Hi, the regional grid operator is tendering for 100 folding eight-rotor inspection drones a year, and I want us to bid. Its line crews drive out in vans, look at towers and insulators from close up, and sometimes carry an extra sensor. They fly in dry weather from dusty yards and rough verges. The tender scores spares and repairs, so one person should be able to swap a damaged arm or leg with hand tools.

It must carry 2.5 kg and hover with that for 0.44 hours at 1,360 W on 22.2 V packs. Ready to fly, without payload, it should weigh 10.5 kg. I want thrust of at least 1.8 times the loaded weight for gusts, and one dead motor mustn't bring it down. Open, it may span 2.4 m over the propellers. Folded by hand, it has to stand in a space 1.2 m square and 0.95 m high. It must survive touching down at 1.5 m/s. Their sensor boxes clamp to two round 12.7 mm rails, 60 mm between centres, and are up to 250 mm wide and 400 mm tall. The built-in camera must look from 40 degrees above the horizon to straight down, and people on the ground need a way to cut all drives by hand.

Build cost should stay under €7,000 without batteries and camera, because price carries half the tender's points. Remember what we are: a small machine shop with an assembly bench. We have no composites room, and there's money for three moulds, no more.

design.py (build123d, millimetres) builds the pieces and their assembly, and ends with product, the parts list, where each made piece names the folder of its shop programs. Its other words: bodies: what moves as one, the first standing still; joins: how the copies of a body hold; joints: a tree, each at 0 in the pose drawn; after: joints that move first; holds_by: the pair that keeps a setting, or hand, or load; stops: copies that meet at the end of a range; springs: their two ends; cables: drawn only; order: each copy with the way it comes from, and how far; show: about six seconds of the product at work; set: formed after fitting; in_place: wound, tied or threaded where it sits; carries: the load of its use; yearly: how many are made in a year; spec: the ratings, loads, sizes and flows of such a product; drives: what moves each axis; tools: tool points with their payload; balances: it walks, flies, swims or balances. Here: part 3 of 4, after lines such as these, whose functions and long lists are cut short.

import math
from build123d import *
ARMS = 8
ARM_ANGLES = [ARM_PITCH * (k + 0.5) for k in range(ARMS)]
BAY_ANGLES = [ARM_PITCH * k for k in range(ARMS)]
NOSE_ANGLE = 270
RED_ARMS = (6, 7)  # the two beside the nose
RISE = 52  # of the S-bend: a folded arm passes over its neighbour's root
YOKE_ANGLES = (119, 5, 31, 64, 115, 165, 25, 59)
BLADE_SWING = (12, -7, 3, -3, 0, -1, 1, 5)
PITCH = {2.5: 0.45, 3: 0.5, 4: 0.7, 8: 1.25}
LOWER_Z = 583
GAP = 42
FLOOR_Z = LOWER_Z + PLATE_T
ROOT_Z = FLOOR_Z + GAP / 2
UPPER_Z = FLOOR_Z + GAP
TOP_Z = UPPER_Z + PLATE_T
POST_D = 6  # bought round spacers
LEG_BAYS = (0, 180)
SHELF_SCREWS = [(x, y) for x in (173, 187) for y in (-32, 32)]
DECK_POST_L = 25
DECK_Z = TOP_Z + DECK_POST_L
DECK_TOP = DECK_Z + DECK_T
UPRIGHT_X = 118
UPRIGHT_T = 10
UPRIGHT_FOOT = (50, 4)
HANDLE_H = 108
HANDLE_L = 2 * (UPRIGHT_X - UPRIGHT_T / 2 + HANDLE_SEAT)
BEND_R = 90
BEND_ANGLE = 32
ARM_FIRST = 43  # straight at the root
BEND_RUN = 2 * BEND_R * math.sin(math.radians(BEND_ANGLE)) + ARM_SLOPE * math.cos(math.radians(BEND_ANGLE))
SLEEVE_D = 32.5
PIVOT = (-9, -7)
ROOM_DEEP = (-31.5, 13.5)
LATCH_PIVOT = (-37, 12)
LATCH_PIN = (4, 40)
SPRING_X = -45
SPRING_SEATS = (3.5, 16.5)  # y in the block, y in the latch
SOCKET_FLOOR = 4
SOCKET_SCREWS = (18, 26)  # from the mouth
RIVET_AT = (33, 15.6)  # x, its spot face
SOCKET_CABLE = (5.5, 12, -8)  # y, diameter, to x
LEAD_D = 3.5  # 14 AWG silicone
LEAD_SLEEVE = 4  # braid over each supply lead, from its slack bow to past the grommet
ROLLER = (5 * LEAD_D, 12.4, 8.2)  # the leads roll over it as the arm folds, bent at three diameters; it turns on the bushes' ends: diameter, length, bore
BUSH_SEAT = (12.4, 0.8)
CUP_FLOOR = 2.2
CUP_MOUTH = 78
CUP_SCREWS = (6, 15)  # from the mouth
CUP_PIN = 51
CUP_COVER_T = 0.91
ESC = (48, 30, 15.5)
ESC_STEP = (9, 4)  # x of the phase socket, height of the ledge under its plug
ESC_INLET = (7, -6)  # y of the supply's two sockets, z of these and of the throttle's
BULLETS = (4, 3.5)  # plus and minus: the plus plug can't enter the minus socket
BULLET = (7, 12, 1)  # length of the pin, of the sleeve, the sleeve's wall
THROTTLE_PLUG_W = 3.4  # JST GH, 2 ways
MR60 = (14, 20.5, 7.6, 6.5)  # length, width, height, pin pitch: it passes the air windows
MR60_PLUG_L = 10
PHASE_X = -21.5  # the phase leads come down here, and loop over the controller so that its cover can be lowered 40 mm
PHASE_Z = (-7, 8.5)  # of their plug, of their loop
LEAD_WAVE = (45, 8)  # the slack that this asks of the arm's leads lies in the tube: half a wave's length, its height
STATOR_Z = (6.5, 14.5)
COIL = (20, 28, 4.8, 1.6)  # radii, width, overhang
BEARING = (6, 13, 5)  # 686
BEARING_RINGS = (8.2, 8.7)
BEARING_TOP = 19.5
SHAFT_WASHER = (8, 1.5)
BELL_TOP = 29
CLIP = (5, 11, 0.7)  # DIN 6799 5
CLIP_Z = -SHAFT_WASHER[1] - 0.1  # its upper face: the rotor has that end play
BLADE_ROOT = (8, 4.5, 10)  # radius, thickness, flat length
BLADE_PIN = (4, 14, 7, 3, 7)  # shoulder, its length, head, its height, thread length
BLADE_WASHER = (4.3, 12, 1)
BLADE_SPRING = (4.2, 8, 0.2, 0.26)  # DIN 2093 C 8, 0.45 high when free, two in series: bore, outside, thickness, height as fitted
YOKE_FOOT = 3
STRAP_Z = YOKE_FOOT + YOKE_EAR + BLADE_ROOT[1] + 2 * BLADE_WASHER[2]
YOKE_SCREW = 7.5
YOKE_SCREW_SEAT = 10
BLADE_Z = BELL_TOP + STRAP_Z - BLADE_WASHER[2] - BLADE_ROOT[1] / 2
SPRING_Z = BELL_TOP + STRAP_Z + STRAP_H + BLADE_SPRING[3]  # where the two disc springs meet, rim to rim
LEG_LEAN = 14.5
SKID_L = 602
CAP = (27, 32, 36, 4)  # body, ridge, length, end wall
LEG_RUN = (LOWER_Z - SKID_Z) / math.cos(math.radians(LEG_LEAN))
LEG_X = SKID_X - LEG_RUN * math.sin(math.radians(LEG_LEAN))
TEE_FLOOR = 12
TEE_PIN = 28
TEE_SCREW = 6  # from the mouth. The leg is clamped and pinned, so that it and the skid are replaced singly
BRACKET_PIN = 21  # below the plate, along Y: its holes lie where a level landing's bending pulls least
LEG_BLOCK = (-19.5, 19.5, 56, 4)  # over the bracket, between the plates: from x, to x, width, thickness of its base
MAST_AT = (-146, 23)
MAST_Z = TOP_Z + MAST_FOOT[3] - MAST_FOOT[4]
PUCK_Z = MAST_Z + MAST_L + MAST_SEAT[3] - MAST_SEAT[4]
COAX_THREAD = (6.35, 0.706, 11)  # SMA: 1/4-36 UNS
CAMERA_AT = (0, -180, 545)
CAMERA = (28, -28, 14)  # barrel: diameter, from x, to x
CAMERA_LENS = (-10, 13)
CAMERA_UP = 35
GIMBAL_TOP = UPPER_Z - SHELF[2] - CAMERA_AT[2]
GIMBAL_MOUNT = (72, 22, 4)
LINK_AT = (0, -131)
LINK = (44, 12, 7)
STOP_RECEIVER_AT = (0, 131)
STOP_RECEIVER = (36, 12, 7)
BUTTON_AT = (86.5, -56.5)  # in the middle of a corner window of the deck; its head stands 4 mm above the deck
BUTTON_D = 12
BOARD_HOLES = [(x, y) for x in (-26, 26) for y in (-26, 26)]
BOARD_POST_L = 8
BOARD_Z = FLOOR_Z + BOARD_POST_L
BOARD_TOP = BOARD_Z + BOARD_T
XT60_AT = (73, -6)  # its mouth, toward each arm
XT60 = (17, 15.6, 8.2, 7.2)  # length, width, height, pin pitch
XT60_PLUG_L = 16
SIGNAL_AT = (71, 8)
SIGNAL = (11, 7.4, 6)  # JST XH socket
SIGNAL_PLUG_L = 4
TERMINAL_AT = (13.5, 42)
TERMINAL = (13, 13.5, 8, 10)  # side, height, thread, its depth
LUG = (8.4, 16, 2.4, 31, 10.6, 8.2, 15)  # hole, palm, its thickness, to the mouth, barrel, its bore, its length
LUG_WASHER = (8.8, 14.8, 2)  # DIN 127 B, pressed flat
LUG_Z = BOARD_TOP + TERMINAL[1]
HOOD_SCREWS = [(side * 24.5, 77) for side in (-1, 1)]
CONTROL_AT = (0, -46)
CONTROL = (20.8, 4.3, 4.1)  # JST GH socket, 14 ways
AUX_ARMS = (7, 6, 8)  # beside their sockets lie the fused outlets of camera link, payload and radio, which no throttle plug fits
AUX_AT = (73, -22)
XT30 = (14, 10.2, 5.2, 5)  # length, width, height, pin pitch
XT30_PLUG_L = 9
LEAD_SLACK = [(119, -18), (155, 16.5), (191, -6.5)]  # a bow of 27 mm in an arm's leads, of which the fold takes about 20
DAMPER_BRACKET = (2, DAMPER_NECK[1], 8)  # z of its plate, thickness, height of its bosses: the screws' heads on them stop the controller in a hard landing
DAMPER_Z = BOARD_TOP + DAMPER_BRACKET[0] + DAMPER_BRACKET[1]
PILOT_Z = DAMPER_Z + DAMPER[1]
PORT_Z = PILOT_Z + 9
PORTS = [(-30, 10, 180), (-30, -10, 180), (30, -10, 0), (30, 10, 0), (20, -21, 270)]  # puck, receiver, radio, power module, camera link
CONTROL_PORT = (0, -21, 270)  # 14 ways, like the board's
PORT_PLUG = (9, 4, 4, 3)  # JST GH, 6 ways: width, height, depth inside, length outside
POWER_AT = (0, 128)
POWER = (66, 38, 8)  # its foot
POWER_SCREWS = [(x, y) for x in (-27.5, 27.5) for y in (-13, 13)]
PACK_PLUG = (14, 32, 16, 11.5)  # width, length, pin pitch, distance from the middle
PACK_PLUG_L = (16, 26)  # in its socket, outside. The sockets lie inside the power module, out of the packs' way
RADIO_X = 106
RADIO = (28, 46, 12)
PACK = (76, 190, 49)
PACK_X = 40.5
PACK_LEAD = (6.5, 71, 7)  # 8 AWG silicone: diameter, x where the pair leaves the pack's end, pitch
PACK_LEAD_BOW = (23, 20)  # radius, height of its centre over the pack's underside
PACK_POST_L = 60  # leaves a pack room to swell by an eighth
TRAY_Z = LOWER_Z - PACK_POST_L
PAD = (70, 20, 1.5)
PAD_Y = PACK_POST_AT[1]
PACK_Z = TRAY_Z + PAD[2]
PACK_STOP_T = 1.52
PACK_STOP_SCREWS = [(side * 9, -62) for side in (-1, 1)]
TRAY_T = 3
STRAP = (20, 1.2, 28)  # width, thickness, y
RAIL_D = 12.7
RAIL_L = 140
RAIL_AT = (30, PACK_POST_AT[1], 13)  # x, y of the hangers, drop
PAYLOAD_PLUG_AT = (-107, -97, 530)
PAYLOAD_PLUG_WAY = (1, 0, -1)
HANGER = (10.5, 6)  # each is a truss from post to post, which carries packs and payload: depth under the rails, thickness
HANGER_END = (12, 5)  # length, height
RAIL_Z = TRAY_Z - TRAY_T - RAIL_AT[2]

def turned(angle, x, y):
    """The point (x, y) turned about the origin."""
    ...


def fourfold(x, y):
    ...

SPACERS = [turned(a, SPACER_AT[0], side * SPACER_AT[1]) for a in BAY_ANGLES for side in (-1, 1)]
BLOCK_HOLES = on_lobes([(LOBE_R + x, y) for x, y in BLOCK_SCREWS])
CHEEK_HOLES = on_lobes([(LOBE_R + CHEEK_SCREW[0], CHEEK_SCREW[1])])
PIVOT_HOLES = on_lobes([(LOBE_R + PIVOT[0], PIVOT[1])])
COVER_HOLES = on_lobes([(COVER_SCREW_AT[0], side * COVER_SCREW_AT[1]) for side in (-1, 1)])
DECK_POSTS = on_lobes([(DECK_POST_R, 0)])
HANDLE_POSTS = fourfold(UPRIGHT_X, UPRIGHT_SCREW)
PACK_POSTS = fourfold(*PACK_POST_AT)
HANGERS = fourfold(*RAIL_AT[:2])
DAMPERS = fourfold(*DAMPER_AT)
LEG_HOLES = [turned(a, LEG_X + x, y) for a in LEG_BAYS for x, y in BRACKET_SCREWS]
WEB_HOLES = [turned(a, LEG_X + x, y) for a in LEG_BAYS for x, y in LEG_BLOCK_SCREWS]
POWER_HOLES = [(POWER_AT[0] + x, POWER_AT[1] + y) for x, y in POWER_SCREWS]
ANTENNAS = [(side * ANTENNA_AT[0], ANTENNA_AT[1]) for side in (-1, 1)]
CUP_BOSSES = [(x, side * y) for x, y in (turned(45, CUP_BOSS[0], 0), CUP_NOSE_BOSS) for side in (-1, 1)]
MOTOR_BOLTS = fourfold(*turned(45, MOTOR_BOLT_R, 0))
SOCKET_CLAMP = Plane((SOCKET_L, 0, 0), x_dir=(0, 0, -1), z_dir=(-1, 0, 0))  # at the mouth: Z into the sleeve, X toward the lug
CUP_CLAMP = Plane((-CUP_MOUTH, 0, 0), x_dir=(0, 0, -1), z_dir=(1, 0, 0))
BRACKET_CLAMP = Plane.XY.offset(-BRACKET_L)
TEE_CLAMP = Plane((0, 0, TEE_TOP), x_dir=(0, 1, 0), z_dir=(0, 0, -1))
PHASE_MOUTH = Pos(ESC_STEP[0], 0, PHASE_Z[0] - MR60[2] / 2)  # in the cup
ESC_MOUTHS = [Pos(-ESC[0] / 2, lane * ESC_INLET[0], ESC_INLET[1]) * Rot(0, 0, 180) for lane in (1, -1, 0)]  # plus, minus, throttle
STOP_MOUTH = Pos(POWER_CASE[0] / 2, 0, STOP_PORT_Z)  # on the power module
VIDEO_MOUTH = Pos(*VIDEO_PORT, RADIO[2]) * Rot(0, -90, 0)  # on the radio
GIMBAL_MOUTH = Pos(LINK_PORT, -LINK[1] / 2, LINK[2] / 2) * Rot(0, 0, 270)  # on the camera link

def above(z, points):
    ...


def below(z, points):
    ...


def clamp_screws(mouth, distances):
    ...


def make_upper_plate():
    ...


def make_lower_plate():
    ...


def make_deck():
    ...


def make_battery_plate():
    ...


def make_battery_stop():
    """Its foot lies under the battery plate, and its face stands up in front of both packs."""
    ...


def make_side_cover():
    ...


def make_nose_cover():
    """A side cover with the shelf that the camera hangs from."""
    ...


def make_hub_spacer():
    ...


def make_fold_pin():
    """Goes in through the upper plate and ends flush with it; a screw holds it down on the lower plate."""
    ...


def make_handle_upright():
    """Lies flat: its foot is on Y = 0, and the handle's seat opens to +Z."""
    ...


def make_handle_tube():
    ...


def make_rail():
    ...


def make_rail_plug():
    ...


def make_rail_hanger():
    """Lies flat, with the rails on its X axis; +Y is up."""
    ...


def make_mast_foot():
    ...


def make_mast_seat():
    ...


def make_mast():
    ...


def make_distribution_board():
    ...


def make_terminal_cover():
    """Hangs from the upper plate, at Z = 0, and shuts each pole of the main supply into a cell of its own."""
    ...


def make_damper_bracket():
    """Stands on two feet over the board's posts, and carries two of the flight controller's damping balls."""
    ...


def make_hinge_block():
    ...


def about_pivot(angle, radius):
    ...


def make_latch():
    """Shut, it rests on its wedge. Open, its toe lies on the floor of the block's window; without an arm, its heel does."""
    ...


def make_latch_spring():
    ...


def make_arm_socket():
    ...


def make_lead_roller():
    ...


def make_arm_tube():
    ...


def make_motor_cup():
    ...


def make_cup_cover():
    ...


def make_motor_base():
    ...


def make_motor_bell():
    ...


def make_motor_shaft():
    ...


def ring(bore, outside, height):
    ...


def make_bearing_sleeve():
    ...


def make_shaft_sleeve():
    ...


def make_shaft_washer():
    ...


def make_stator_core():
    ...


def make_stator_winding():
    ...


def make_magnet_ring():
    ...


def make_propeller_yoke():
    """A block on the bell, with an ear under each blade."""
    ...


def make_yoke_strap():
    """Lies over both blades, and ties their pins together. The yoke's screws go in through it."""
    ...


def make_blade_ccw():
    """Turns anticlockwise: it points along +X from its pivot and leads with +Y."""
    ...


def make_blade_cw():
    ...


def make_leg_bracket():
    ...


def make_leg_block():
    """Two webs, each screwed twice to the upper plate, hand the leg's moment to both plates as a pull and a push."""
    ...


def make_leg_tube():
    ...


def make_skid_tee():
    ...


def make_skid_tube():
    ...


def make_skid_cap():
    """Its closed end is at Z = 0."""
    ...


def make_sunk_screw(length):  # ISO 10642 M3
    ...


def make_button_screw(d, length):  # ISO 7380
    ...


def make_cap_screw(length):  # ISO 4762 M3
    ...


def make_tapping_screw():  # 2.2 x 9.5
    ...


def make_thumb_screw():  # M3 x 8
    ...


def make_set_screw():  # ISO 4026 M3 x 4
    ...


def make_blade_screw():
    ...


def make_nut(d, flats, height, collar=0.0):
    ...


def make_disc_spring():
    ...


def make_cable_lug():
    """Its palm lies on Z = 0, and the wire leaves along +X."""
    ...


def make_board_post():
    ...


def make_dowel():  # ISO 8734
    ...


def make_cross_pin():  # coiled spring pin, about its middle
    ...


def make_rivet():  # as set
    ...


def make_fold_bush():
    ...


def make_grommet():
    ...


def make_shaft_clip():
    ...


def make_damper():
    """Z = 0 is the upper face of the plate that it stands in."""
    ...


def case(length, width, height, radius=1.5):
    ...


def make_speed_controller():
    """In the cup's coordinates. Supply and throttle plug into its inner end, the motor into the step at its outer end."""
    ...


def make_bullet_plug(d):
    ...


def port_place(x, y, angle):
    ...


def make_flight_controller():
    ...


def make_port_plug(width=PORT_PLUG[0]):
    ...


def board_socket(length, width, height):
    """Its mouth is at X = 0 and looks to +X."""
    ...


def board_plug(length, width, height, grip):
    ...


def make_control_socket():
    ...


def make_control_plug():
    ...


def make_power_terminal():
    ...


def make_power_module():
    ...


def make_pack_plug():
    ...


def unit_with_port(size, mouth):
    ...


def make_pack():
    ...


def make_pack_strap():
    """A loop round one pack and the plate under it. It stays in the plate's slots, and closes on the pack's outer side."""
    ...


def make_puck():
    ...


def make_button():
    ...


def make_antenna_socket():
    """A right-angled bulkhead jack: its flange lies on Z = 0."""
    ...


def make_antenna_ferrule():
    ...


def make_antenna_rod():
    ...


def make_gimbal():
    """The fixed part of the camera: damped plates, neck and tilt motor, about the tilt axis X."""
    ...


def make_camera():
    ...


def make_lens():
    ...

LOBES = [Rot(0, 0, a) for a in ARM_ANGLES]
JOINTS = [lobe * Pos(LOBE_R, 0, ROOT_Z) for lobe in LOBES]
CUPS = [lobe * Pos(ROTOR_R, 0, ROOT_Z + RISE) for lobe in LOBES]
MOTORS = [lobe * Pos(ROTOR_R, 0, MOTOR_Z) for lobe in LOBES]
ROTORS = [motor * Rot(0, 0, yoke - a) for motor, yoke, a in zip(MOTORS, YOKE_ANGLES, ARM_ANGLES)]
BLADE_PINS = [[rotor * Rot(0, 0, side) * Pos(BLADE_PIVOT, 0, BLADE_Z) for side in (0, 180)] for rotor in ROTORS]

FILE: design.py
BLADES = [[first * Rot(0, 0, swing), second * Rot(0, 0, -swing)] for (first, second), swing in zip(BLADE_PINS, BLADE_SWING)]
LEGS = [Rot(0, 0, a) * Pos(LEG_X, 0, LOWER_Z) * Rot(0, -LEG_LEAN, 0) for a in LEG_BAYS]
TEES = [leg * Pos(0, 0, -LEG_RUN) for leg in LEGS]
XT60_MOUTHS = [lobe * Pos(*XT60_AT, BOARD_TOP) for lobe in LOBES]
SIGNAL_MOUTHS = [lobe * Pos(*SIGNAL_AT, BOARD_TOP) for lobe in LOBES]
AUX_MOUTHS = [LOBES[n - 1] * Pos(*AUX_AT, BOARD_TOP) for n in AUX_ARMS]
POWER_PLACE, RADIO_PLACE, LINK_PLACE = Pos(*POWER_AT, FLOOR_Z), Pos(RADIO_X, 0, FLOOR_Z), Pos(*LINK_AT, TOP_Z)
PORT_MOUTHS = [Pos(0, 0, PILOT_Z) * port_place(*port) for port in PORTS] + [POWER_PLACE * STOP_MOUTH, RADIO_PLACE * VIDEO_MOUTH, LINK_PLACE * GIMBAL_MOUTH]
CONTROL_MOUTHS = [Pos(*CONTROL_AT, BOARD_TOP + CONTROL[2]), Pos(0, 0, PILOT_Z) * port_place(*CONTROL_PORT) * Location(Plane.YZ)]
LUGS = [Pos(side * TERMINAL_AT[0], TERMINAL_AT[1], LUG_Z) * Rot(0, 0, 90) for side in (1, -1)]
FLIP = Rot(180, 0, 0)
CUP_UNDER = -SLEEVE_D / 2 - CUP_COVER_T
ANTENNA_NUT = (8, 2)

if __name__ == "__main__":
    side_cover, hub_spacer, fold_pin, upright, hanger, rail = make_side_cover(), make_hub_spacer(), make_fold_pin(), make_handle_upright(), make_rail_hanger(), make_rail()
    block, latch, spring, socket, arm_tube = make_hinge_block(), make_latch(), make_latch_spring(), make_arm_socket(), make_arm_tube()
    cup, cup_cover, esc, base, bell, shaft = make_motor_cup(), make_cup_cover(), make_speed_controller(), make_motor_base(), make_motor_bell(), make_motor_shaft()
    sleeve, washer, core, winding, magnets, clip = make_bearing_sleeve(), make_shaft_washer(), make_stator_core(), make_stator_winding(), make_magnet_ring(), make_shaft_clip()
    inner_ring, outer_ring, shaft_sleeve = ring(BEARING[0], BEARING_RINGS[0], BEARING[2]), ring(BEARING_RINGS[1], *BEARING[1:]), make_shaft_sleeve()
    yoke, blade_ccw, blade_cw, blade_screw, blade_washer, lock_nut = make_propeller_yoke(), make_blade_ccw(), make_blade_cw(), make_blade_screw(), ring(*BLADE_WASHER), make_nut(3, 5.5, 2.4, 1.6)
    bracket, leg_tube, tee, skid, cap = make_leg_bracket(), make_leg_tube(), make_skid_tee(), make_skid_tube(), make_skid_cap()
    sunk_6, sunk_8, button_6, button_8, button_m4 = make_sunk_screw(6), make_sunk_screw(8), make_button_screw(3, 6), make_button_screw(3, 8), make_button_screw(4, 12)
    cap_6, cap_8, cap_10, cap_14, cap_16 = (make_cap_screw(length) for length in (6, 8, 10, 14, 16))
    damper_bracket, lead_roller, yoke_strap = make_damper_bracket(), make_lead_roller(), make_yoke_strap()
    leg_block, sunk_10, tapping, thumb, grub = make_leg_block(), make_sunk_screw(10), make_tapping_screw(), make_thumb_screw(), make_set_screw()
    dowel, cross_pin, rivet, bush, damper, port_plug = make_dowel(), make_cross_pin(), make_rivet(), make_fold_bush(), make_damper(), make_port_plug()
    grommet, deck_post, pack_post, board_post = make_grommet(), ring(3, POST_D, DECK_POST_L), ring(3, POST_D, PACK_POST_L), make_board_post()

    xt_socket, xt_plug, signal_socket, signal_plug = board_socket(*XT60[:3]), board_plug(*XT60[:3], XT60_PLUG_L), board_socket(*SIGNAL), board_plug(*SIGNAL, SIGNAL_PLUG_L)
    terminal, pack, pack_plug, strap, rail_plug = make_power_terminal(), make_pack(), make_pack_plug(), make_pack_strap(), make_rail_plug()
    jack, jack_nut, ferrule, rod = make_antenna_socket(), make_nut(COAX_THREAD[0], *ANTENNA_NUT), make_antenna_ferrule(), make_antenna_rod()
    aux_socket, aux_plug, control_plug, phase_plug = board_socket(*XT30[:3]), board_plug(*XT30[:3], XT30_PLUG_L), make_control_plug(), board_plug(*MR60[:3], MR60_PLUG_L)
    plus_plug, minus_plug, throttle_plug = make_bullet_plug(BULLETS[0]), make_bullet_plug(BULLETS[1]), make_port_plug(THROTTLE_PLUG_W)
    lug, lug_washer, button_m8, pad, disc_spring = make_cable_lug(), ring(*LUG_WASHER), make_button_screw(TERMINAL[2], 12), case(*PAD), make_disc_spring()
    assembly = Compound(children=[
        Pos(0, 0, LOWER_Z) * make_lower_plate(),  # Lower plate-1
        Pos(0, 0, UPPER_Z) * make_upper_plate(),  # Upper plate-1
        *[place * hub_spacer for place in above(FLOOR_Z, SPACERS)],  # Hub spacer
        *[Rot(0, 0, a) * Pos(0, 0, UPPER_Z) * side_cover for a in BAY_ANGLES if a != NOSE_ANGLE],  # Side cover
        Rot(0, 0, NOSE_ANGLE) * Pos(0, 0, UPPER_Z) * make_nose_cover(),  # Nose cover-1
        *[place * sunk_8 for place in above(TOP_Z, BLOCK_HOLES + SPACERS)],  # Upper screw
        *[place * sunk_8 for place in below(LOWER_Z, BLOCK_HOLES + SPACERS + PIVOT_HOLES)],  # Lower screw
        *[place * sunk_6 for place in above(TOP_Z, CHEEK_HOLES) + below(LOWER_Z, CHEEK_HOLES)],  # Cheek screw
        *[place * tapping for place in above(TOP_Z, COVER_HOLES)],  # Side cover screw
        Pos(0, 0, DECK_Z) * make_deck(),  # Deck-1
        *[place * deck_post for place in above(TOP_Z, DECK_POSTS + HANDLE_POSTS)],  # Deck post
        *[place * button_8 for place in below(UPPER_Z, DECK_POSTS + HANDLE_POSTS + [MAST_AT])],  # Post screw
        *[place * thumb for place in above(DECK_TOP, DECK_POSTS)],  # Deck screw
        *[Rot(0, 0, a) * Pos(UPRIGHT_X + UPRIGHT_T / 2, 0, DECK_TOP) * Rot(90, -90, 0) * upright for a in (0, 180)],  # Handle upright
        Pos(-HANDLE_L / 2, 0, DECK_TOP + HANDLE_H) * Rot(0, 90, 0) * make_handle_tube(),  # Handle tube-1
        *[place * cap_14 for place in above(DECK_TOP + UPRIGHT_FOOT[1], HANDLE_POSTS)],  # Handle screw
        Pos(*MAST_AT, TOP_Z) * make_mast_foot(),  # Mast foot-1
        Pos(*MAST_AT, MAST_Z) * make_mast(),  # Mast-1
        Pos(*MAST_AT, PUCK_Z) * FLIP * make_mast_seat(),  # Mast seat-1
        Pos(*MAST_AT, PUCK_Z) * make_puck(),  # Satellite receiver-1
        Pos(*BUTTON_AT, TOP_Z) * make_button(),  # Stop button-1
        Pos(*BUTTON_AT, UPPER_Z) * FLIP * make_nut(BUTTON_D, 14, 2.5),  # Button nut-1
        Pos(*STOP_RECEIVER_AT, TOP_Z) * case(*STOP_RECEIVER),  # Stop receiver-1
        LINK_PLACE * unit_with_port(LINK, GIMBAL_MOUTH),  # Camera link-1
        Pos(*CAMERA_AT) * make_gimbal(),  # Gimbal-1
        Pos(*CAMERA_AT) * Rot(-CAMERA_UP, 0, 0) * make_camera(),  # Camera-1
        Pos(*CAMERA_AT) * Rot(-CAMERA_UP, 0, 0) * Pos(CAMERA_LENS[0], -CAMERA[0] / 2) * Rot(90, 0, 0) * make_lens(),  # Camera lens-1
        *[Rot(0, 0, NOSE_ANGLE) * place * cap_8 for place in above(UPPER_Z, SHELF_SCREWS)],  # Gimbal screw
        *[place * jack for place in above(FLOOR_Z, ANTENNAS)],  # Antenna socket
        *[place * jack_nut for place in below(LOWER_Z, ANTENNAS)],  # Antenna nut
        *[place * ferrule for place in above(LOWER_Z - ANTENNA_NUT[1], ANTENNAS)],  # Antenna ferrule
        *[place * rod for place in above(LOWER_Z - ANTENNA_NUT[1], ANTENNAS)],  # Antenna rod
        *[place * board_post for place in above(FLOOR_Z, BOARD_HOLES)],  # Board post
        *[place * button_6 for place in below(LOWER_Z, BOARD_HOLES + POWER_HOLES)],  # Unit screw
        Pos(0, 0, BOARD_Z) * make_distribution_board(),  # Distribution board-1
        *[place * xt_socket for place in XT60_MOUTHS],  # Arm socket XT60
        *[place * xt_plug for place in XT60_MOUTHS],  # Arm plug XT60
        *[place * signal_socket for place in SIGNAL_MOUTHS],  # Small socket
        *[place * signal_plug for place in SIGNAL_MOUTHS],  # Small plug
        *[place * aux_socket for place in AUX_MOUTHS],  # Outlet socket
        *[place * aux_plug for place in AUX_MOUTHS],  # Outlet plug
        Location(Plane(PAYLOAD_PLUG_AT, x_dir=-Vector(PAYLOAD_PLUG_WAY), z_dir=(0, 1, 0))) * Rot(0, 0, 180) * Pos(XT30[0], 0, -XT30[2] / 2) * aux_socket,  # Payload plug-1
        Pos(*CONTROL_AT, BOARD_TOP) * make_control_socket(),  # Control socket-1
        *[place * control_plug for place in CONTROL_MOUTHS],  # Control plug
        *[Pos(side * TERMINAL_AT[0], TERMINAL_AT[1], BOARD_TOP) * terminal for side in (1, -1)],  # Power terminal
        *[place * lug for place in LUGS],  # Cable lug
        *[place * Pos(0, 0, LUG[2]) * lug_washer for place in LUGS],  # Terminal washer
        *[place * Pos(0, 0, LUG[2] + LUG_WASHER[2]) * button_m8 for place in LUGS],  # Terminal screw
        Pos(0, 0, UPPER_Z) * make_terminal_cover(),  # Terminal cover-1
        *[place * tapping for place in above(TOP_Z, HOOD_SCREWS)],  # Terminal cover screw
        *[Rot(0, 0, a) * Pos(0, 0, BOARD_TOP) * damper_bracket for a in (0, 180)],  # Damper bracket
        *[place * cap_14 for place in above(BOARD_TOP + DAMPER_BRACKET[2], BOARD_HOLES)],  # Board screw
        *[place * damper for place in above(DAMPER_Z, DAMPERS)],  # Damper
        Pos(0, 0, PILOT_Z) * make_flight_controller(),  # Flight controller-1
        *[place * port_plug for place in PORT_MOUTHS],  # Port plug
        POWER_PLACE * make_power_module(),  # Power module-1
        Pos(-RADIO_X, 0, FLOOR_Z) * case(*RADIO),  # Receiver-1
        RADIO_PLACE * unit_with_port(RADIO, VIDEO_MOUTH),  # Data radio-1
        *[place * pack_post for place in above(TRAY_Z, PACK_POSTS)],  # Battery post
        *[place * button_8 for place in above(FLOOR_Z, PACK_POSTS)],  # Battery post screw
        *[place * cap_16 for place in below(TRAY_Z - TRAY_T - HANGER_END[1], PACK_POSTS)],  # Battery plate screw
        Pos(0, 0, TRAY_Z - TRAY_T) * make_battery_plate(),  # Battery plate-1
        Pos(0, 0, TRAY_Z - TRAY_T - PACK_STOP_T) * make_battery_stop(),  # Battery stop-1
        *[place * sunk_10 for place in above(TRAY_Z, PACK_STOP_SCREWS)],  # Battery stop screw
        *[place * lock_nut for place in below(TRAY_Z - TRAY_T - PACK_STOP_T, PACK_STOP_SCREWS)],  # Battery stop nut
        *[place * pad for place in above(TRAY_Z, fourfold(PACK_X, PAD_Y))],  # Battery pad
        *[Pos(side * PACK_X, 0, PACK_Z) * pack for side in (-1, 1)],  # Battery
        *[place * strap for place in above(PACK_Z, fourfold(PACK_X, STRAP[2]))],  # Battery strap
        *[POWER_PLACE * Pos(side * PACK_PLUG[3], 0) * pack_plug for side in (-1, 1)],  # Battery plug
        *[Pos(0, side * RAIL_AT[1] - HANGER[1] / 2, RAIL_Z) * Rot(90, 0, 0) * Rot(0, 180, 0) * hanger for side in (1, -1)],  # Rail hanger
        *[place * sunk_8 for place in above(TRAY_Z, HANGERS)],  # Hanger screw
        *[place * grub for place in below(RAIL_Z - RAIL_D / 2 - 4, HANGERS)],  # Rail screw
        *[Pos(side * RAIL_AT[0], RAIL_L / 2, RAIL_Z) * Rot(90, 0, 0) * rail for side in (1, -1)],  # Payload rail
        *[Pos(side * RAIL_AT[0], end * RAIL_L / 2, RAIL_Z) * Rot(-90 * end, 0, 0) * rail_plug for end in (1, -1) for side in (1, -1)],  # Rail plug
        *[leg * bracket for leg in LEGS],  # Leg bracket
        *[Rot(0, 0, a) * Pos(LEG_X, 0, FLOOR_Z) * leg_block for a in LEG_BAYS],  # Leg block
        *[place * button_m4 for place in above(FLOOR_Z + LEG_BLOCK[3], LEG_HOLES)],  # Leg screw
        *[place * sunk_8 for place in above(TOP_Z, WEB_HOLES)],  # Leg block screw
        *[leg * place * cap_10 for leg in LEGS for place in clamp_screws(BRACKET_CLAMP, CUP_SCREWS)],  # Leg clamp screw
        *[place * Pos(0, 0, TEE_FLOOR) * leg_tube for place in TEES],  # Leg tube
        *[place * tee for place in TEES],  # Skid tee
        *[place * Pos(0, 0, TEE_PIN) * Rot(0, 90, 0) * cross_pin for place in TEES],  # Tee pin
        *[leg * Pos(0, 0, -BRACKET_PIN) * Rot(90, 0, 0) * cross_pin for leg in LEGS],  # Leg pin
        *[at * place * cap_10 for at in TEES for place in clamp_screws(TEE_CLAMP, [TEE_SCREW])],  # Tee screw
        *[place * Pos(0, SKID_L / 2) * Rot(90, 0, 0) * skid for place in TEES],  # Skid tube
        *[place * Pos(0, side * (SKID_L / 2 + CAP[3])) * Rot(90 * side, 0, 0) * cap for place in TEES for side in (-1, 1)],  # Skid cap
        *[joint * block for joint in JOINTS],  # Hinge block
        *[joint * latch for joint in JOINTS],  # Latch
        *[joint * Pos(*LATCH_PIVOT, -LATCH_PIN[1] / 2) * dowel for joint in JOINTS],  # Latch pin
        *[joint * Pos(SPRING_X, SPRING_SEATS[0]) * Rot(-90, 0, 0) * spring for joint in JOINTS],  # Latch spring
        *[joint * Pos(*PIVOT, -GAP / 2) * fold_pin for joint in JOINTS],  # Fold pin
        *[joint * Pos(*PIVOT) * Rot(a, 0, 0) * Pos(0, 0, SLEEVE_D / 2 - BUSH_SEAT[1]) * bush for joint in JOINTS for a in (0, 180)],  # Fold bush
        *[joint * socket for joint in JOINTS],  # Arm socket
        *[joint * Pos(*PIVOT) * lead_roller for joint in JOINTS],  # Lead roller
        *[joint * place * cap_10 for joint in JOINTS for place in clamp_screws(SOCKET_CLAMP, SOCKET_SCREWS)],  # Socket screw
        *[joint * Pos(RIVET_AT[0], 0, RIVET_AT[1]) * rivet for joint in JOINTS],  # Socket rivet
        *[joint * Pos(SOCKET_FLOOR, SOCKET_CABLE[0]) * Rot(0, -90, 0) * grommet for joint in JOINTS],  # Lead grommet
        *[joint * Pos(SOCKET_FLOOR, 0) * arm_tube for joint in JOINTS],  # Arm tube
        *[place * cup for n, place in enumerate(CUPS, 1) if n not in RED_ARMS],  # Motor cup
        *[CUPS[n - 1] * cup for n in RED_ARMS],  # Red motor cup
        *[at * place * cap_10 for at in CUPS for place in clamp_screws(CUP_CLAMP, CUP_SCREWS)],  # Cup screw
        *[at * Pos(-CUP_PIN, 0) * Rot(90, 0, 0) * cross_pin for at in CUPS],  # Cup pin
        *[at * Pos(0, 0, CUP_UNDER) * cup_cover for at in CUPS],  # Cup cover
        *[at * place * button_6 for at in CUPS for place in below(CUP_UNDER, CUP_BOSSES)],  # Cup cover screw
        *[at * esc for at in CUPS],  # Speed controller
        *[at * ESC_MOUTHS[0] * plus_plug for at in CUPS],  # Plus plug
        *[at * ESC_MOUTHS[1] * minus_plug for at in CUPS],  # Minus plug
        *[at * ESC_MOUTHS[2] * throttle_plug for at in CUPS],  # Throttle plug
        *[at * PHASE_MOUTH * phase_plug for at in CUPS],  # Phase plug
        *[motor * base for motor in MOTORS],  # Motor base
        *[motor * place * cap_6 for motor in MOTORS for place in below(-CUP_FLOOR, MOTOR_BOLTS)],  # Motor screw
        *[motor * core for motor in MOTORS],  # Stator core
        *[motor * winding for motor in MOTORS],  # Stator winding
        *[motor * Pos(0, 0, z) * outer_ring for motor in MOTORS for z in (BEARING_TOP - BEARING[2], 0)],  # Bearing outer ring
        *[motor * Pos(0, 0, z) * inner_ring for motor in MOTORS for z in (BEARING_TOP - BEARING[2], 0)],  # Bearing inner ring
        *[motor * Pos(0, 0, BEARING[2]) * sleeve for motor in MOTORS],  # Bearing sleeve
        *[motor * Pos(0, 0, BEARING[2]) * shaft_sleeve for motor in MOTORS],  # Shaft sleeve
        *[rotor * magnets for rotor in ROTORS],  # Magnet ring
        *[rotor * bell for rotor in ROTORS],  # Motor bell
        *[rotor * shaft for rotor in ROTORS],  # Motor shaft
        *[rotor * Pos(0, 0, z) * washer for rotor in ROTORS for z in (BEARING_TOP, -SHAFT_WASHER[1])],  # Shaft washer
        *[motor * Pos(0, 0, CLIP_Z - CLIP[2]) * clip for motor in MOTORS],  # Shaft clip
        *[rotor * Pos(0, 0, BELL_TOP) * yoke for rotor in ROTORS],  # Propeller yoke
        *[rotor * Pos(0, 0, BELL_TOP + STRAP_Z) * yoke_strap for rotor in ROTORS],  # Yoke strap
        *[rotor * Pos(side * YOKE_SCREW, 0, BELL_TOP + YOKE_SCREW_SEAT) * cap_16 for rotor in ROTORS for side in (-1, 1)],  # Yoke screw
        *[place * blade_cw for pair in BLADES[0::2] for place in pair],  # Blade CW
        *[place * blade_ccw for pair in BLADES[1::2] for place in pair],  # Blade CCW
        *[pin * Rot(a, 0, 0) * Pos(0, 0, BLADE_ROOT[1] / 2) * blade_washer for pair in BLADE_PINS for pin in pair for a in (0, 180)],  # Blade washer
        *[pin * Pos(0, 0, SPRING_Z - BLADE_Z) * Rot(a, 0, 0) * disc_spring for pair in BLADE_PINS for pin in pair for a in (180, 0)],  # Blade spring
        *[pin * Pos(0, 0, SPRING_Z + BLADE_SPRING[3] - BLADE_Z) * blade_screw for pair in BLADE_PINS for pin in pair],  # Blade screw
        *[pin * Pos(0, 0, BELL_TOP + YOKE_FOOT - BLADE_Z) * FLIP * lock_nut for pair in BLADE_PINS for pin in pair],  # Blade nut
    ])


# ---- The product

NUMBERS = range(1, ARMS + 1)
ABOVE, BELOW = [0, 0, 1], [0, 0, -1]
ESC_PLUGS = ("Plus plug", "Minus plug", "Throttle plug", "Phase plug")


def spot(place, x=0.0, y=0.0, z=0.0):
    return [round(v, 3) for v in (place * Pos(x, y, z)).position]


def way(place, x=0.0, y=0.0, z=0.0):
    return [round(v, 5) for v in ((place * Pos(x, y, z)).position - place.position).normalized()]


def copies(name, count, first=1):
    return [f"{name}-{k}" for k in range(first, first + count)]


def share(name, n, each):
    """The copies that belong to arm or leg n."""
    return copies(name, each, (n - 1) * each + 1)


def cup_name(n):
    return f"Red motor cup-{RED_ARMS.index(n) + 1}" if n in RED_ARMS else f"Motor cup-{n - sum(red < n for red in RED_ARMS)}"


def blade_names(n):
    return share("Blade CW" if n % 2 else "Blade CCW", (n + 1) // 2, 2)


def made(folder, material, finish):
    return {"folder": folder, "material": material, "finish": finish}


def bought(name, material, finish, grams, *threads):
    return {"bought": name, "material": material, "finish": finish, "grams": grams, **({"threads": list(threads)} if threads else {})}


def standard(name, finish="blackened steel"):
    return {"bought": name, "finish": finish}


def thread(d, start, end, at=(0, 0), male=False, pitch=None):
    return {"male": male, "d": d, "pitch": pitch or PITCH[d], "from": [*at, start], "to": [*at, end]}


def put(names, source=None, travel=30):
    step = {"put": [names] if isinstance(names, str) else names}
    return {**step, "from": source, "travel": travel} if source else step


def group(name, *steps):
    return {"group": name, "steps": list(steps)}


def block_steps(n):
    """A hinge block with its latch, screwed to the lower plate; the arm's leads are plugged in and laid out through it."""
    side = way(JOINTS[n - 1], y=1)
    return [group(f"block {n}", put(f"Hinge block-{n}"), put(f"Latch spring-{n}", side), put(f"Latch-{n}", side), put(f"Latch pin-{n}", ABOVE, 45)),
            put(f"@block {n}", ABOVE), put(share("Lower screw", n, 2) + [f"Cheek screw-{ARMS + n}"], BELOW), put([f"Arm plug XT60-{n}", f"Small plug-{n}"], way(LOBES[n - 1], x=1), 10)]


def arm_steps(n):
    """An arm goes into the closed hub from its block's open side, is swung under the latch's nose, and is pinned. Its leads are drawn through it by a cord."""
    joint, bearings = JOINTS[n - 1], zip(share("Bearing outer ring", n, 2), share("Bearing inner ring", n, 2))
    out, side, bushes, washers = way(joint, x=1), way(joint, y=1), share("Fold bush", n, 2), share("Shaft washer", n, 2)
    inward = way(joint, x=-1)
    return [
        group(f"rotor {n}", put(f"Motor bell-{n}"), put(f"Motor shaft-{n}", ABOVE, 40), put(f"Magnet ring-{n}", BELOW), put(washers[0], BELOW)),
        group(f"motor {n}", put(f"Motor base-{n}"), put(list(next(bearings)), BELOW), put(f"Bearing sleeve-{n}", BELOW), put(f"Shaft sleeve-{n}", BELOW), put(list(next(bearings)), BELOW),
              put([f"Stator core-{n}", f"Stator winding-{n}"], ABOVE), put(f"@rotor {n}", ABOVE, 40), put(washers[1], BELOW), put(f"Shaft clip-{n}", inward, 15)),
        group(f"drive {n}", put(cup_name(n)), put(f"@motor {n}", ABOVE), put(share("Motor screw", n, 4), BELOW, 45)),
        group(f"arm {n}", put(f"Arm socket-{n}"), put(f"Lead roller-{n}", way(joint, y=-1)), put(bushes[0], ABOVE), put(bushes[1], BELOW), put(f"Lead grommet-{n}", out, 50), put(f"Arm tube-{n}", out, 45), put(f"Socket rivet-{n}", ABOVE),
              put(share("Socket screw", n, 2), way(joint, y=-1)), put(f"@drive {n}", out, 45), put(f"Cup pin-{n}", side, 40), put(share("Cup screw", n, 2), side)),
        {**put(f"@arm {n}", way(joint, y=-1), 40), "turn": {"at": spot(joint, 0, ROOM_DEEP[1]), "axis": BELOW, "angle": 3}},
        put(f"Fold pin-{n}", ABOVE, 50), put(f"Lower screw-{len(BLOCK_HOLES + SPACERS) + n}", BELOW),
        group(f"cover {n}", put(f"Cup cover-{n}"), put(f"Speed controller-{n}", ABOVE), put(f"Phase plug-{n}", out, 20), put([f"{name}-{n}" for name in ESC_PLUGS[:3]], inward, 15)),
        put(f"@cover {n}", BELOW), put(share("Cup cover screw", n, 4), BELOW),
    ]


def propeller_steps(n):
    """Blades are weighed and paired within 0.05 g, and the propeller is balanced on its motor with tape inside the bell"""
    washers, springs = share("Blade washer", n, 4), share("Blade spring", n, 4)
    layers = [washers[1::2], blade_names(n), washers[0::2], f"Yoke strap-{n}", springs[0::2], springs[1::2], share("Blade screw", n, 2)]
    return [group(f"propeller {n}", put(f"Propeller yoke-{n}"), *[put(layer, ABOVE) for layer in layers], put(share("Blade nut", n, 2), BELOW)), put(f"@propeller {n}", ABOVE)]


def leg_steps(n):
    leg = LEGS[n - 1]
    caps = share("Skid cap", n, 2)
    return [group(f"leg {n}", put(f"Skid tee-{n}"), put(f"Skid tube-{n}", way(leg, y=1), 360), put(caps[0], way(leg, y=-1), 40), put(caps[1], way(leg, y=1), 40),
                  put(f"Leg tube-{n}", way(leg, z=1), 35), put(f"Tee pin-{n}", way(leg, x=1), 40), put(f"Tee screw-{n}", way(leg, x=1)),
                  put(f"Leg bracket-{n}", way(leg, z=1), 50), put(f"Leg pin-{n}", way(leg, y=1), 40), put(share("Leg clamp screw", n, 2), way(leg, y=1))),
            put(f"@leg {n}", BELOW)]


def cable(d, colour, *points):
    return {"d": d, "finish": f"{colour} rubber", "through": [list(p) for p in points]}


def through_fold(n, lane):
    """A lead's way from its slack bow in the hub, through the block, over the roller and through the grommet. lane: -1, 0 or 1 beside the other two."""
    lobe, joint, arm = LOBES[n - 1], JOINTS[n - 1], f"arm {n}"
    out, z = way(lobe, x=1), 3 * lane
    wrap = [(body, spot(joint, *about_pivot(90 + a, (ROLLER[0] + LEAD_SLEEVE) / 2), z), way(lobe, *turned(a, 1, 0))) for body, a in (("hub", 12), (arm, 8))]
    return [*[("hub", spot(lobe, x, y, ROOT_Z + 2 + z), out) for x, y in LEAD_SLACK], ("hub", spot(joint, -48, -3.5, z), way(lobe, 1, 0.15)),
            *wrap, (arm, spot(joint, SOCKET_FLOOR, SOCKET_CABLE[0], z), out), (arm, spot(joint, SOCKET_FLOOR + ARM_FIRST, 5, z), out)]


def arm_lead(n, d, colour, lane, plug, *starts):
    """From its plug on the board, with a slack bow, through block, socket and tube to its plug in the speed controller, which is so long."""
    lobe, joint, cup, arm = LOBES[n - 1], JOINTS[n - 1], CUPS[n - 1], f"arm {n}"
    out, z, bend = way(lobe, x=1), 3 * lane, math.radians(BEND_ANGLE)
    first = SOCKET_FLOOR + ARM_FIRST
    rise, run = BEND_R * (1 - math.cos(bend)), BEND_R * math.sin(bend)
    slope = way(lobe, math.cos(bend), 0, math.sin(bend))
    waves = [(arm, spot(joint, first + BEND_RUN + k * LEAD_WAVE[0], (-1) ** k * LEAD_WAVE[1], RISE + z), out) for k in range(1, 5)]
    return cable(d, colour, *[("hub", spot(lobe, *start), out) for start in starts], *through_fold(n, lane),
                 (arm, spot(joint, first + run, 5, rise + z), slope), (arm, spot(joint, first + BEND_RUN - run, 5, RISE - rise + z), slope),
                 (arm, spot(joint, first + BEND_RUN, 5, RISE + z), out), *waves, *[(arm, spot(cup, x, lane * ESC_INLET[0], ESC_INLET[1]), out) for x in (-CUP_MOUTH, -ESC[0] / 2 - plug)])


def phase_lead(n, y):
    """From the winding down through an air window, over the speed controller and back into the phase plug."""
    cup, (low, high), end = CUPS[n - 1], PHASE_Z, ESC_STEP[0] + MR60_PLUG_L
    r, out = (high - low) / 2, way(cup, x=1)
    stations = [(PHASE_X, SLEEVE_D / 2 + STATOR_Z[0] - COIL[3] - 0.3, BELOW), (PHASE_X, high + r, BELOW), (PHASE_X + r, high, out), (end, high, out), (end + r, low + r, BELOW), (end, low, way(cup, x=-1))]
    return cable(2.3, "black", *[(f"arm {n}", spot(cup, x, y, z), direction) for x, z, direction in stations])


def arm_cables(n):
    plug, middle = XT60_AT[0] + XT60_PLUG_L, BOARD_TOP + XT60[2] / 2
    return [arm_lead(n, LEAD_D, "red", 1, BULLET[1], (plug, XT60_AT[1] + XT60[3] / 2, middle)), arm_lead(n, LEAD_D, "black", -1, BULLET[1], (plug, XT60_AT[1] - XT60[3] / 2, middle)),
            arm_lead(n, 2, "white", 0, PORT_PLUG[3], *[(x, SIGNAL_AT[1], BOARD_TOP + SIGNAL[2] / 2) for x in (SIGNAL_AT[0] + SIGNAL_PLUG_L, plug)]),
            *[{**cable(LEAD_SLEEVE, "black", *through_fold(n, lane)), "finish": "black fabric"} for lane in (-1, 1)],
            *[phase_lead(n, k * MR60[3]) for k in (-1, 0, 1)]]


def hub_cable(d, colour, *points):
    return cable(d, colour, *[("hub", list(p), list(direction)) for p, direction in points])


def pack_lead(side, colour, pole):
    """From the outer edge of a pack's end, inward and down into its bow, and up into the plug. The two packs are alike: one lies on its back."""
    (d, x, pitch), (r, height), y = PACK_LEAD, PACK_LEAD_BOW, POWER_AT[1] + pole * PACK_PLUG[2] / 2
    start = Vector(x + pole * pitch / 2, PACK[1] / 2, PACK_Z + PACK[2] / 2)
    bow = []
    for a in (45, 0, -45, -90):
        (u, v), (du, dv) = turned(a, 0, -r), turned(a, -1, 0)
        bow.append((Vector(PACK_PLUG[3] + r + u, y, PACK_Z + height + v), (du, 0, dv)))
    chord, half = bow[0][0] - start, math.sin(math.radians(45))
    turn = (start + (chord.X * (1 - half), chord.Y * half, chord.Z * (1 - half)), chord.normalized())
    stations = [(start, NORTH), turn, *bow, ((PACK_PLUG[3], y, FLOOR_Z - PACK_PLUG_L[1]), ABOVE)]
    return hub_cable(d, colour, *[[[round(v, 3) for v in (side * px, py, pz)] for px, py, pz in station] for station in stations])


def port(k):
    """Where a lead leaves a port plug: 0 to 4 are in the flight controller, 5 in the power module, 6 in the radio, 7 in the camera link."""
    return spot(PORT_MOUTHS[k], PORT_PLUG[3]), way(PORT_MOUTHS[k], x=1)


def aux(k):
    """Where the lead leaves the outlet of camera link (0), payload (1) or radio (2)."""
    return spot(AUX_MOUTHS[k], XT30_PLUG_L, 0, XT30[2] / 2), way(AUX_MOUTHS[k], x=1)


def to_link(x):
    """The last stretch of a lead that rises through the upper plate to the back of the camera link."""
    return ((x, -92, PORT_Z), SOUTH), ((x, LINK_AT[1] + LINK[1] / 2, TOP_Z + LINK[2] / 2), SOUTH)


EAST, WEST, NORTH, SOUTH = (1, 0, 0), (-1, 0, 0), (0, 1, 0), (0, -1, 0)
RADIO_Z = FLOOR_Z + RADIO[2] / 2
POWER_FACE = POWER_AT[1] - POWER[1] / 2
ALUMINIUM, LAMINATE, BLACK, BRIGHT, RED, CARBON = "aluminium 6061-T6", "phenolic laminate", "black anodised", "plain aluminium", "red anodised", "#26282d plastic"
STRONG_ALUMINIUM = "aluminium 7075-T6"
MOTOR = "frameless outrunner motor 6008, 24 slots, 28 poles, 260 KV, 25 V 30 A"
GIMBAL = "single-axis gimbal camera 1080p with tilt motor and angle sensor, 12 V 3 W"
WHIP = "dual-band rod antenna 2.4 and 5.8 GHz, 5 dBi, SMA"
PARKED = {f"rotor {n}": 3240 + (-1) ** n * (ARM_ANGLES[n - 1] + 90 - YOKE_ANGLES[n - 1]) % 360 for n in NUMBERS}
STOWED = {f"blade {n}{letter}": side * (85 - BLADE_SWING[n - 1]) for n in NUMBERS for letter, side in zip("ab", (1, -1))}

product = {
    "name": "Folding eight-rotor inspection drone",
    "yearly": 100,
    "pieces": {
        "Lower plate": made("lower_plate", ALUMINIUM, BLACK),
        "Upper plate": made("upper_plate", ALUMINIUM, BLACK),
        "Deck": made("deck", LAMINATE, CARBON),
        "Battery plate": made("battery_plate", LAMINATE, CARBON),
        "Battery stop": made("battery_stop", "aluminium 5052-H32", BLACK),
        "Hub spacer": made("hub_spacer", ALUMINIUM, BLACK),
        "Side cover": made("side_cover", "ASA", "#8c96a8 plastic"),
        "Nose cover": made("nose_cover", "ASA", "#8c96a8 plastic"),
        "Handle upright": made("handle_upright", ALUMINIUM, BLACK),
        "Handle tube": made("handle_tube", ALUMINIUM, BLACK),
        "Mast foot": made("mast_foot", ALUMINIUM, BLACK),

        "Mast": made("mast", STRONG_ALUMINIUM, BRIGHT),
        "Mast seat": made("mast_seat", ALUMINIUM, BLACK),
        "Distribution board": made("distribution_board", "FR4", "black plastic"),
        "Terminal cover": made("terminal_cover", "ABS V0", "black plastic"),
        "Damper bracket": made("damper_bracket", ALUMINIUM, BLACK),
        "Rail hanger": made("rail_hanger", ALUMINIUM, BLACK),
        "Payload rail": made("payload_rail", ALUMINIUM, BLACK),
        "Leg bracket": made("leg_bracket", ALUMINIUM, BLACK),
        "Leg block": made("leg_block", ALUMINIUM, BLACK),
        "Leg tube": made("leg_tube", STRONG_ALUMINIUM, BLACK),
        "Skid tee": made("skid_tee", ALUMINIUM, BLACK),
        "Skid tube": made("skid_tube", STRONG_ALUMINIUM, BLACK),
        "Skid cap": made("skid_cap", "rubber EPDM", "#35363a rubber"),
        "Hinge block": made("hinge_block", ALUMINIUM, BLACK),
        "Latch": made("latch", STRONG_ALUMINIUM, RED),
        "Latch spring": made("latch_spring", "stainless steel 304", "stainless steel"),
        "Fold pin": made("fold_pin", "stainless steel 420", "stainless steel"),
        "Arm socket": made("arm_socket", ALUMINIUM, BLACK),
        "Lead roller": made("lead_roller", "acetal (POM)", "black plastic"),
        "Arm tube": made("arm_tube", ALUMINIUM, BLACK),
        "Motor cup": made("motor_cup", ALUMINIUM, BLACK),
        "Red motor cup": made("motor_cup", ALUMINIUM, RED),
        "Cup cover": made("cup_cover", "aluminium 5052-H32", BLACK),
        "Motor base": made("motor_base", ALUMINIUM, BRIGHT),
        "Motor bell": made("motor_bell", ALUMINIUM, BRIGHT),
        "Motor shaft": made("motor_shaft", "stainless steel 420", "stainless steel"),
        "Bearing sleeve": made("bearing_sleeve", ALUMINIUM, BRIGHT),
        "Shaft sleeve": made("shaft_sleeve", ALUMINIUM, BRIGHT),
        "Shaft washer": made("shaft_washer", "brass C360", "brass"),
        "Propeller yoke": made("propeller_yoke", STRONG_ALUMINIUM, BRIGHT),
        "Yoke strap": made("yoke_strap", STRONG_ALUMINIUM, BRIGHT),
        "Blade CW": made("blade_cw", "PA6-GF30", "#30333b plastic"),
        "Blade CCW": made("blade_ccw", "PA6-GF30", "#30333b plastic"),
        "Stator core": bought(MOTOR, "silicon steel", "#4b5f45 paint", 62),
        "Stator winding": bought(MOTOR, "copper", "copper", 38),
        "Magnet ring": bought(MOTOR, "steel and neodymium", "black paint", 36),
        "Bearing outer ring": standard("BEARING 686", "steel"),
        "Bearing inner ring": standard("BEARING 686", "steel"),
        "Shaft clip": standard("DIN6799 5"),
        "Speed controller": bought("brushless speed controller 6S, 40 A, 60 A peak, with sockets, direction set in its firmware", "aluminium and FR4", "black plastic", 47),
        "Plus plug": bought("insulated bullet plug 4 mm, 60 A", "brass and PA6", "red plastic", 1.6),
        "Minus plug": bought("insulated bullet plug 3.5 mm, 45 A", "brass and PA6", "black plastic", 1.1),
        "Throttle plug": bought("JST GH plug, 2 ways, 1 A", "PA6", "white plastic", 0.1),
        "Phase plug": bought("MR60 plug, 3 poles, 30 A, 60 A peak", "PA6 and brass", "yellow plastic", 5),
        "Blade screw": bought("shoulder screw 4 x 14, M3, stainless", "stainless steel", "dark grey steel", 2.5, thread(3, -BLADE_PIN[1], -BLADE_PIN[1] - BLADE_PIN[4], male=True)),
        "Blade washer": bought("plastic washer M4, 4.3 x 12 x 1, wide, nylon", "pa66", "white nylon", 0.11),
        "Blade spring": bought("disc spring DIN 2093 C, 8 x 4.2 x 0.2, 39 N, stainless", "stainless spring steel", "stainless steel", 0.06),
        "Blade nut": standard("ISO10511 M3", "stainless steel"),
        "Yoke screw": standard("ISO4762 M3x16"),
        "Motor screw": standard("ISO4762 M3x6"),
        "Cup screw": standard("ISO4762 M3x10"),
        "Cup cover screw": standard("ISO7380 M3x6"),
        "Socket screw": standard("ISO4762 M3x10"),
        **{name: bought("coiled spring pin ISO 8750 3 x 32, stainless", "stainless spring steel", "stainless steel", 1.1) for name in ("Cup pin", "Tee pin", "Leg pin")},
        "Socket rivet": {**bought("blind rivet 3 x 6, dome, aluminium, grip 1.5 to 3.5", "aluminium AlMg3.5", "dark grey steel", 0.3), "set": True},
        "Lead grommet": bought("flanged sleeve grommet for a 12 mm hole, bore 10, 6 long", "silicone", "black rubber", 0.4),
        "Latch pin": bought("hardened dowel pin 4 m6 x 40, stainless C1, ISO 8734", "hardened stainless steel", "stainless steel", 3.9),
        "Fold bush": bought("flanged plain bush 6 x 8 x 12, flange 12, plastic", "filled pa6 with solid lubricant", "dark grey plastic", 0.47),
        "Upper screw": standard("ISO10642 M3x8", "dark grey steel"),
        "Lower screw": standard("ISO10642 M3x8", "dark grey steel"),
        "Cheek screw": standard("ISO10642 M3x6", "dark grey steel"),
        "Side cover screw": standard("TAPPING 2.2x9.5", "stainless steel"),
        "Deck post": bought("aluminium round spacer M3 x 25, threaded, outside 6", "aluminium", BLACK, 1.5, thread(3, 0, DECK_POST_L)),
        "Post screw": standard("ISO7380 M3x8"),
        "Deck screw": bought("knurled thumb screw M3 x 8, stainless", "stainless steel", "stainless steel", 2.6, thread(3, 0, -8, male=True)),
        "Handle screw": standard("ISO4762 M3x14"),
        "Leg screw": standard("ISO7380 M4x12"),
        "Leg block screw": standard("ISO10642 M3x8", "dark grey steel"),
        "Leg clamp screw": standard("ISO4762 M3x10"),
        "Tee screw": standard("ISO4762 M3x10"),
        "Satellite receiver": bought("GNSS receiver with compass, 5 V 0.5 W", "ASA", "white plastic", 45),
        "Stop button": bought("panel push button 12 mm, latching, with a tall mushroom head 16 mm, 2 A", "aluminium", RED, 14, thread(BUTTON_D, 0, -10, male=True, pitch=0.75)),
        "Button nut": bought("panel nut M12 x 0.75", "brass", "nickel", 1, thread(BUTTON_D, 0, 2.5, pitch=0.75)),
        "Stop receiver": bought("coded stop receiver 868 MHz, -100 dBm, with built-in aerial and switching output, 5 V 0.1 W", "ABS", "black plastic", 5),
        "Camera link": bought("camera interface with 12 V converter, 25 V 5 W", "ABS", "white plastic", 6),
        "Gimbal": bought(GIMBAL, "aluminium and rubber", "#3a3c40 plastic", 45, *[thread(3, GIMBAL_TOP, GIMBAL_TOP - GIMBAL_MOUNT[2], (y, -x - CAMERA_AT[1])) for x, y in SHELF_SCREWS]),
        "Camera": bought(GIMBAL, "aluminium", "black plastic", 28),
        "Camera lens": bought(GIMBAL, "glass", "clear", 0.3),
        "Gimbal screw": standard("ISO4762 M3x8", "brass"),
        "Antenna socket": bought("SMA bulkhead jack, right-angled", "brass", "brass", 5, thread(COAX_THREAD[0], 0, -COAX_THREAD[2], male=True, pitch=COAX_THREAD[1])),
        "Antenna nut": bought("SMA bulkhead nut", "brass", "brass", 0.4, thread(COAX_THREAD[0], 0, ANTENNA_NUT[1], pitch=COAX_THREAD[1])),
        "Antenna ferrule": bought(WHIP, "brass", "brass", 8, thread(COAX_THREAD[0], 0, -7, pitch=COAX_THREAD[1])),
        "Antenna rod": bought(WHIP, "glass fibre", "#c9d4d8 plastic", 14),
        "Board post": bought("hexagon standoff M3 x 8, female-female, 5.5 across flats, brass", "brass", "brass", 1.41, thread(3, 0, BOARD_POST_L / 2), thread(3, BOARD_POST_L, BOARD_POST_L / 2)),
        "Unit screw": standard("ISO7380 M3x6"),
        "Arm socket XT60": bought("XT60PW-F board socket, 30 A, 60 A peak", "PA6 and brass", "black plastic", 3.5),
        "Arm plug XT60": bought("XT60-M plug, 30 A, 60 A peak", "PA6 and brass", "black plastic", 3.5),
        "Small socket": bought("JST XH board socket, 2 ways, side entry, 3 A", "PA6", "white plastic", 0.3),
        "Small plug": bought("JST XH plug, 2 ways, 3 A", "PA6", "white plastic", 0.2),
        "Outlet socket": bought("XT30PW-F board socket, 15 A", "PA6 and brass", "yellow plastic", 1.5),
        "Outlet plug": bought("XT30-M plug, 15 A", "PA6 and brass", "yellow plastic", 1),
        "Payload plug": bought("XT30-F cable plug, 15 A", "PA6 and brass", "black plastic", 1),
        "Control socket": bought("JST GH board socket, 14 ways, top entry, 1 A", "PA6", "white plastic", 0.5),
        "Control plug": bought("JST GH plug, 14 ways, 1 A", "PA6", "white plastic", 0.3),
        "Power terminal": bought("press-fit board terminal M8, 25 pins, 250 A", "brass", "tin", 15, thread(TERMINAL[2], TERMINAL[1], TERMINAL[1] - TERMINAL[3])),
        "Cable lug": bought("bare ring terminal 35 mm2, M8", "copper, tinned", "tin", 11.1),
        "Terminal washer": bought("spring lock washer M8, DIN 127 B, 8.1 x 14.8 x 2", "zinc steel", "zinc steel", 1.6),
        "Terminal screw": standard("ISO7380 M8x12", "zinc steel"),
        "Terminal cover screw": standard("TAPPING 2.2x9.5", "stainless steel"),
        "Board screw": standard("ISO4762 M3x14"),
        "Damper": bought("hollow damping ball 15 x 10 for 7 mm holes, silicone 30 Shore A, 0.6 N/mm", "silicone", "black rubber", 0.7),
        "Flight controller": bought("flight controller with gyroscopes, accelerometers and barometer, 5 V 2.5 W", "aluminium and FR4", "grey anodised", 75),
        "Port plug": bought("JST GH plug, 6 ways, 1 A", "PA6", "white plastic", 0.2),
        "Power module": bought("power module 6S, 300 A, with two 8 mm inlets, a 125 A slow fuse for each, current sensor, anti-spark switch, stop port with 5 V feed and 35 mm2 silicone leads",
                               "aluminium and FR4", BLACK, 130, *[thread(3, 0, 6, at) for at in POWER_SCREWS]),
        "Receiver": bought("radio-control receiver 2.4 GHz with band filter, 5 V 0.5 W", "ABS", "black plastic", 16),
        "Data radio": bought("data and video radio 5.8 GHz, 7 to 28 V, 3 W", "aluminium", BLACK, 24),
        "Battery post": bought("aluminium round spacer M3 x 60, threaded, outside 6", "aluminium", BLACK, 3.6, thread(3, 0, PACK_POST_L)),
        "Battery post screw": standard("ISO7380 M3x8"),
        "Battery plate screw": standard("ISO4762 M3x16"),
        "Battery": bought("semi-solid lithium pack 6S 22.2 V 16 Ah, 160 A, with thermistor and a protection board that cuts off only when charging", "lithium polymer", "#2a2c30 plastic", 1480),
        "Battery pad": bought("self-adhesive rubber pad 70 x 20 x 1.5", "rubber EPDM", "black rubber", 2.4),
        "Battery stop screw": standard("ISO10642 M3x10"),
        "Battery stop nut": standard("ISO10511 M3", "stainless steel"),
        "Battery strap": bought("hook-and-loop battery strap 20 x 350, with buckle", "fabric", "black fabric", 4),
        "Battery plug": bought("two-pole battery plug with 8 mm contacts, 110 A, 180 A peak", "PA6 and brass", "black plastic", 20),
        "Hanger screw": standard("ISO10642 M3x8"),
        "Rail screw": standard("ISO4026 M3x4"),
        "Rail plug": bought("ribbed tube end plug for 12.7 x 0.9 tube", "rubber EPDM", "black rubber", 1),
    },
    "bodies": {
        "hub": ["Lower plate-1"],
        "camera": ["Camera-1", "Camera lens-1"],
        **{f"latch {n}": [f"Latch-{n}"] for n in NUMBERS},
        **{f"arm {n}": [cup_name(n), *[f"{name}-{n}" for name in ("Arm socket", "Lead roller", "Socket rivet", "Lead grommet", "Arm tube", "Cup pin", "Cup cover", "Speed controller", "Motor base", "Stator core", "Stator winding", "Bearing sleeve", *ESC_PLUGS)],
                        *[c for name, each in (("Fold bush", 2), ("Socket screw", 2), ("Cup screw", 2), ("Cup cover screw", 4), ("Motor screw", 4), ("Bearing outer ring", 2)) for c in share(name, n, each)]] for n in NUMBERS},
        **{f"rotor {n}": [*[f"{name}-{n}" for name in ("Motor bell", "Magnet ring", "Motor shaft", "Shaft sleeve", "Shaft clip", "Propeller yoke", "Yoke strap")],
                          *[c for name, each in (("Bearing inner ring", 2), ("Shaft washer", 2), ("Yoke screw", 2), ("Blade screw", 2), ("Blade spring", 4), ("Blade nut", 2), ("Blade washer", 4)) for c in share(name, n, each)]] for n in NUMBERS},
        **{f"blade {n}{letter}": [blade] for n in NUMBERS for letter, blade in zip("ab", blade_names(n))},
    },
    # Bushes and spring pins are sold over size, and are drawn as they sit in their holes
    "joins": [
        *[join for n in NUMBERS for join in (
            [f"Latch pin-{n}", f"Hinge block-{n}", "press"], *[[bush, f"Arm socket-{n}", "press"] for bush in share("Fold bush", n, 2)],
            [f"Arm socket-{n}", f"Arm tube-{n}", "clamp"], [f"Lead grommet-{n}", f"Arm socket-{n}", "press"],
            [cup_name(n), f"Arm tube-{n}", "clamp"], [f"Cup pin-{n}", cup_name(n), "press"], [f"Speed controller-{n}", f"Cup cover-{n}", "glue"],
            [f"Stator core-{n}", f"Motor base-{n}", "glue"], *[[outer, f"Motor base-{n}", "press"] for outer in share("Bearing outer ring", n, 2)],
            [f"Magnet ring-{n}", f"Motor bell-{n}", "glue"], [f"Motor shaft-{n}", f"Motor bell-{n}", "press"], [f"Shaft clip-{n}", f"Motor shaft-{n}", "snap"],
            *[[f"{plug}-{n}", f"Speed controller-{n}", "press"] for plug in ESC_PLUGS],
            [f"Arm socket XT60-{n}", "Distribution board-1", "solder"], [f"Arm plug XT60-{n}", f"Arm socket XT60-{n}", "press"],
            [f"Small socket-{n}", "Distribution board-1", "solder"], [f"Small plug-{n}", f"Small socket-{n}", "press"])],
        *[join for n in range(1, len(AUX_ARMS) + 1) for join in ([f"Outlet socket-{n}", "Distribution board-1", "solder"], [f"Outlet plug-{n}", f"Outlet socket-{n}", "press"])],
        ["Control socket-1", "Distribution board-1", "solder"], ["Control plug-1", "Control socket-1", "press"], ["Control plug-2", "Flight controller-1", "press"],
        *[join for n in (1, 2) for join in (
            [f"Leg bracket-{n}", f"Leg tube-{n}", "clamp"], [f"Skid tee-{n}", f"Leg tube-{n}", "clamp"], [f"Tee pin-{n}", f"Skid tee-{n}", "press"], [f"Leg pin-{n}", f"Leg bracket-{n}", "press"], [f"Skid tube-{n}", f"Skid tee-{n}", "glue"],
            *[[cap, f"Skid tube-{n}", "press"] for cap in share("Skid cap", n, 2)], ["Handle tube-1", f"Handle upright-{n}", "glue"],
            *[[f"Rail plug-{k}", f"Payload rail-{n}", "press"] for k in (n, n + 2)],
            [f"Antenna rod-{n}", f"Antenna ferrule-{n}", "glue"], [f"Power terminal-{n}", "Distribution board-1", "press"], [f"Battery plug-{n}", "Power module-1", "press"])],
        *[[plug, unit, "press"] for plug, unit in zip(copies("Port plug", len(PORT_MOUTHS)), ["Flight controller-1"] * len(PORTS) + ["Power module-1", "Data radio-1", "Camera link-1"])],
        *[[ball, plate, "snap"] for ball, n in zip(copies("Damper", 4), (1, 2, 2, 1)) for plate in (f"Damper bracket-{n}", "Flight controller-1")],
        *[[pad, "Battery plate-1", "glue"] for pad in copies("Battery pad", 4)],
        *[[strap, f"Battery-{n}", "tie"] for strap, n in zip(copies("Battery strap", 4), (2, 1, 1, 2))],
        *[[strap, "Battery plate-1", "tie"] for strap in copies("Battery strap", 4)],
        ["Mast-1", "Mast foot-1", "glue"], ["Mast-1", "Mast seat-1", "glue"], ["Satellite receiver-1", "Mast seat-1", "glue"],
        ["Camera link-1", "Upper plate-1", "glue"], ["Stop receiver-1", "Upper plate-1", "glue"], ["Receiver-1", "Lower plate-1", "glue"], ["Data radio-1", "Lower plate-1", "glue"],
    ],
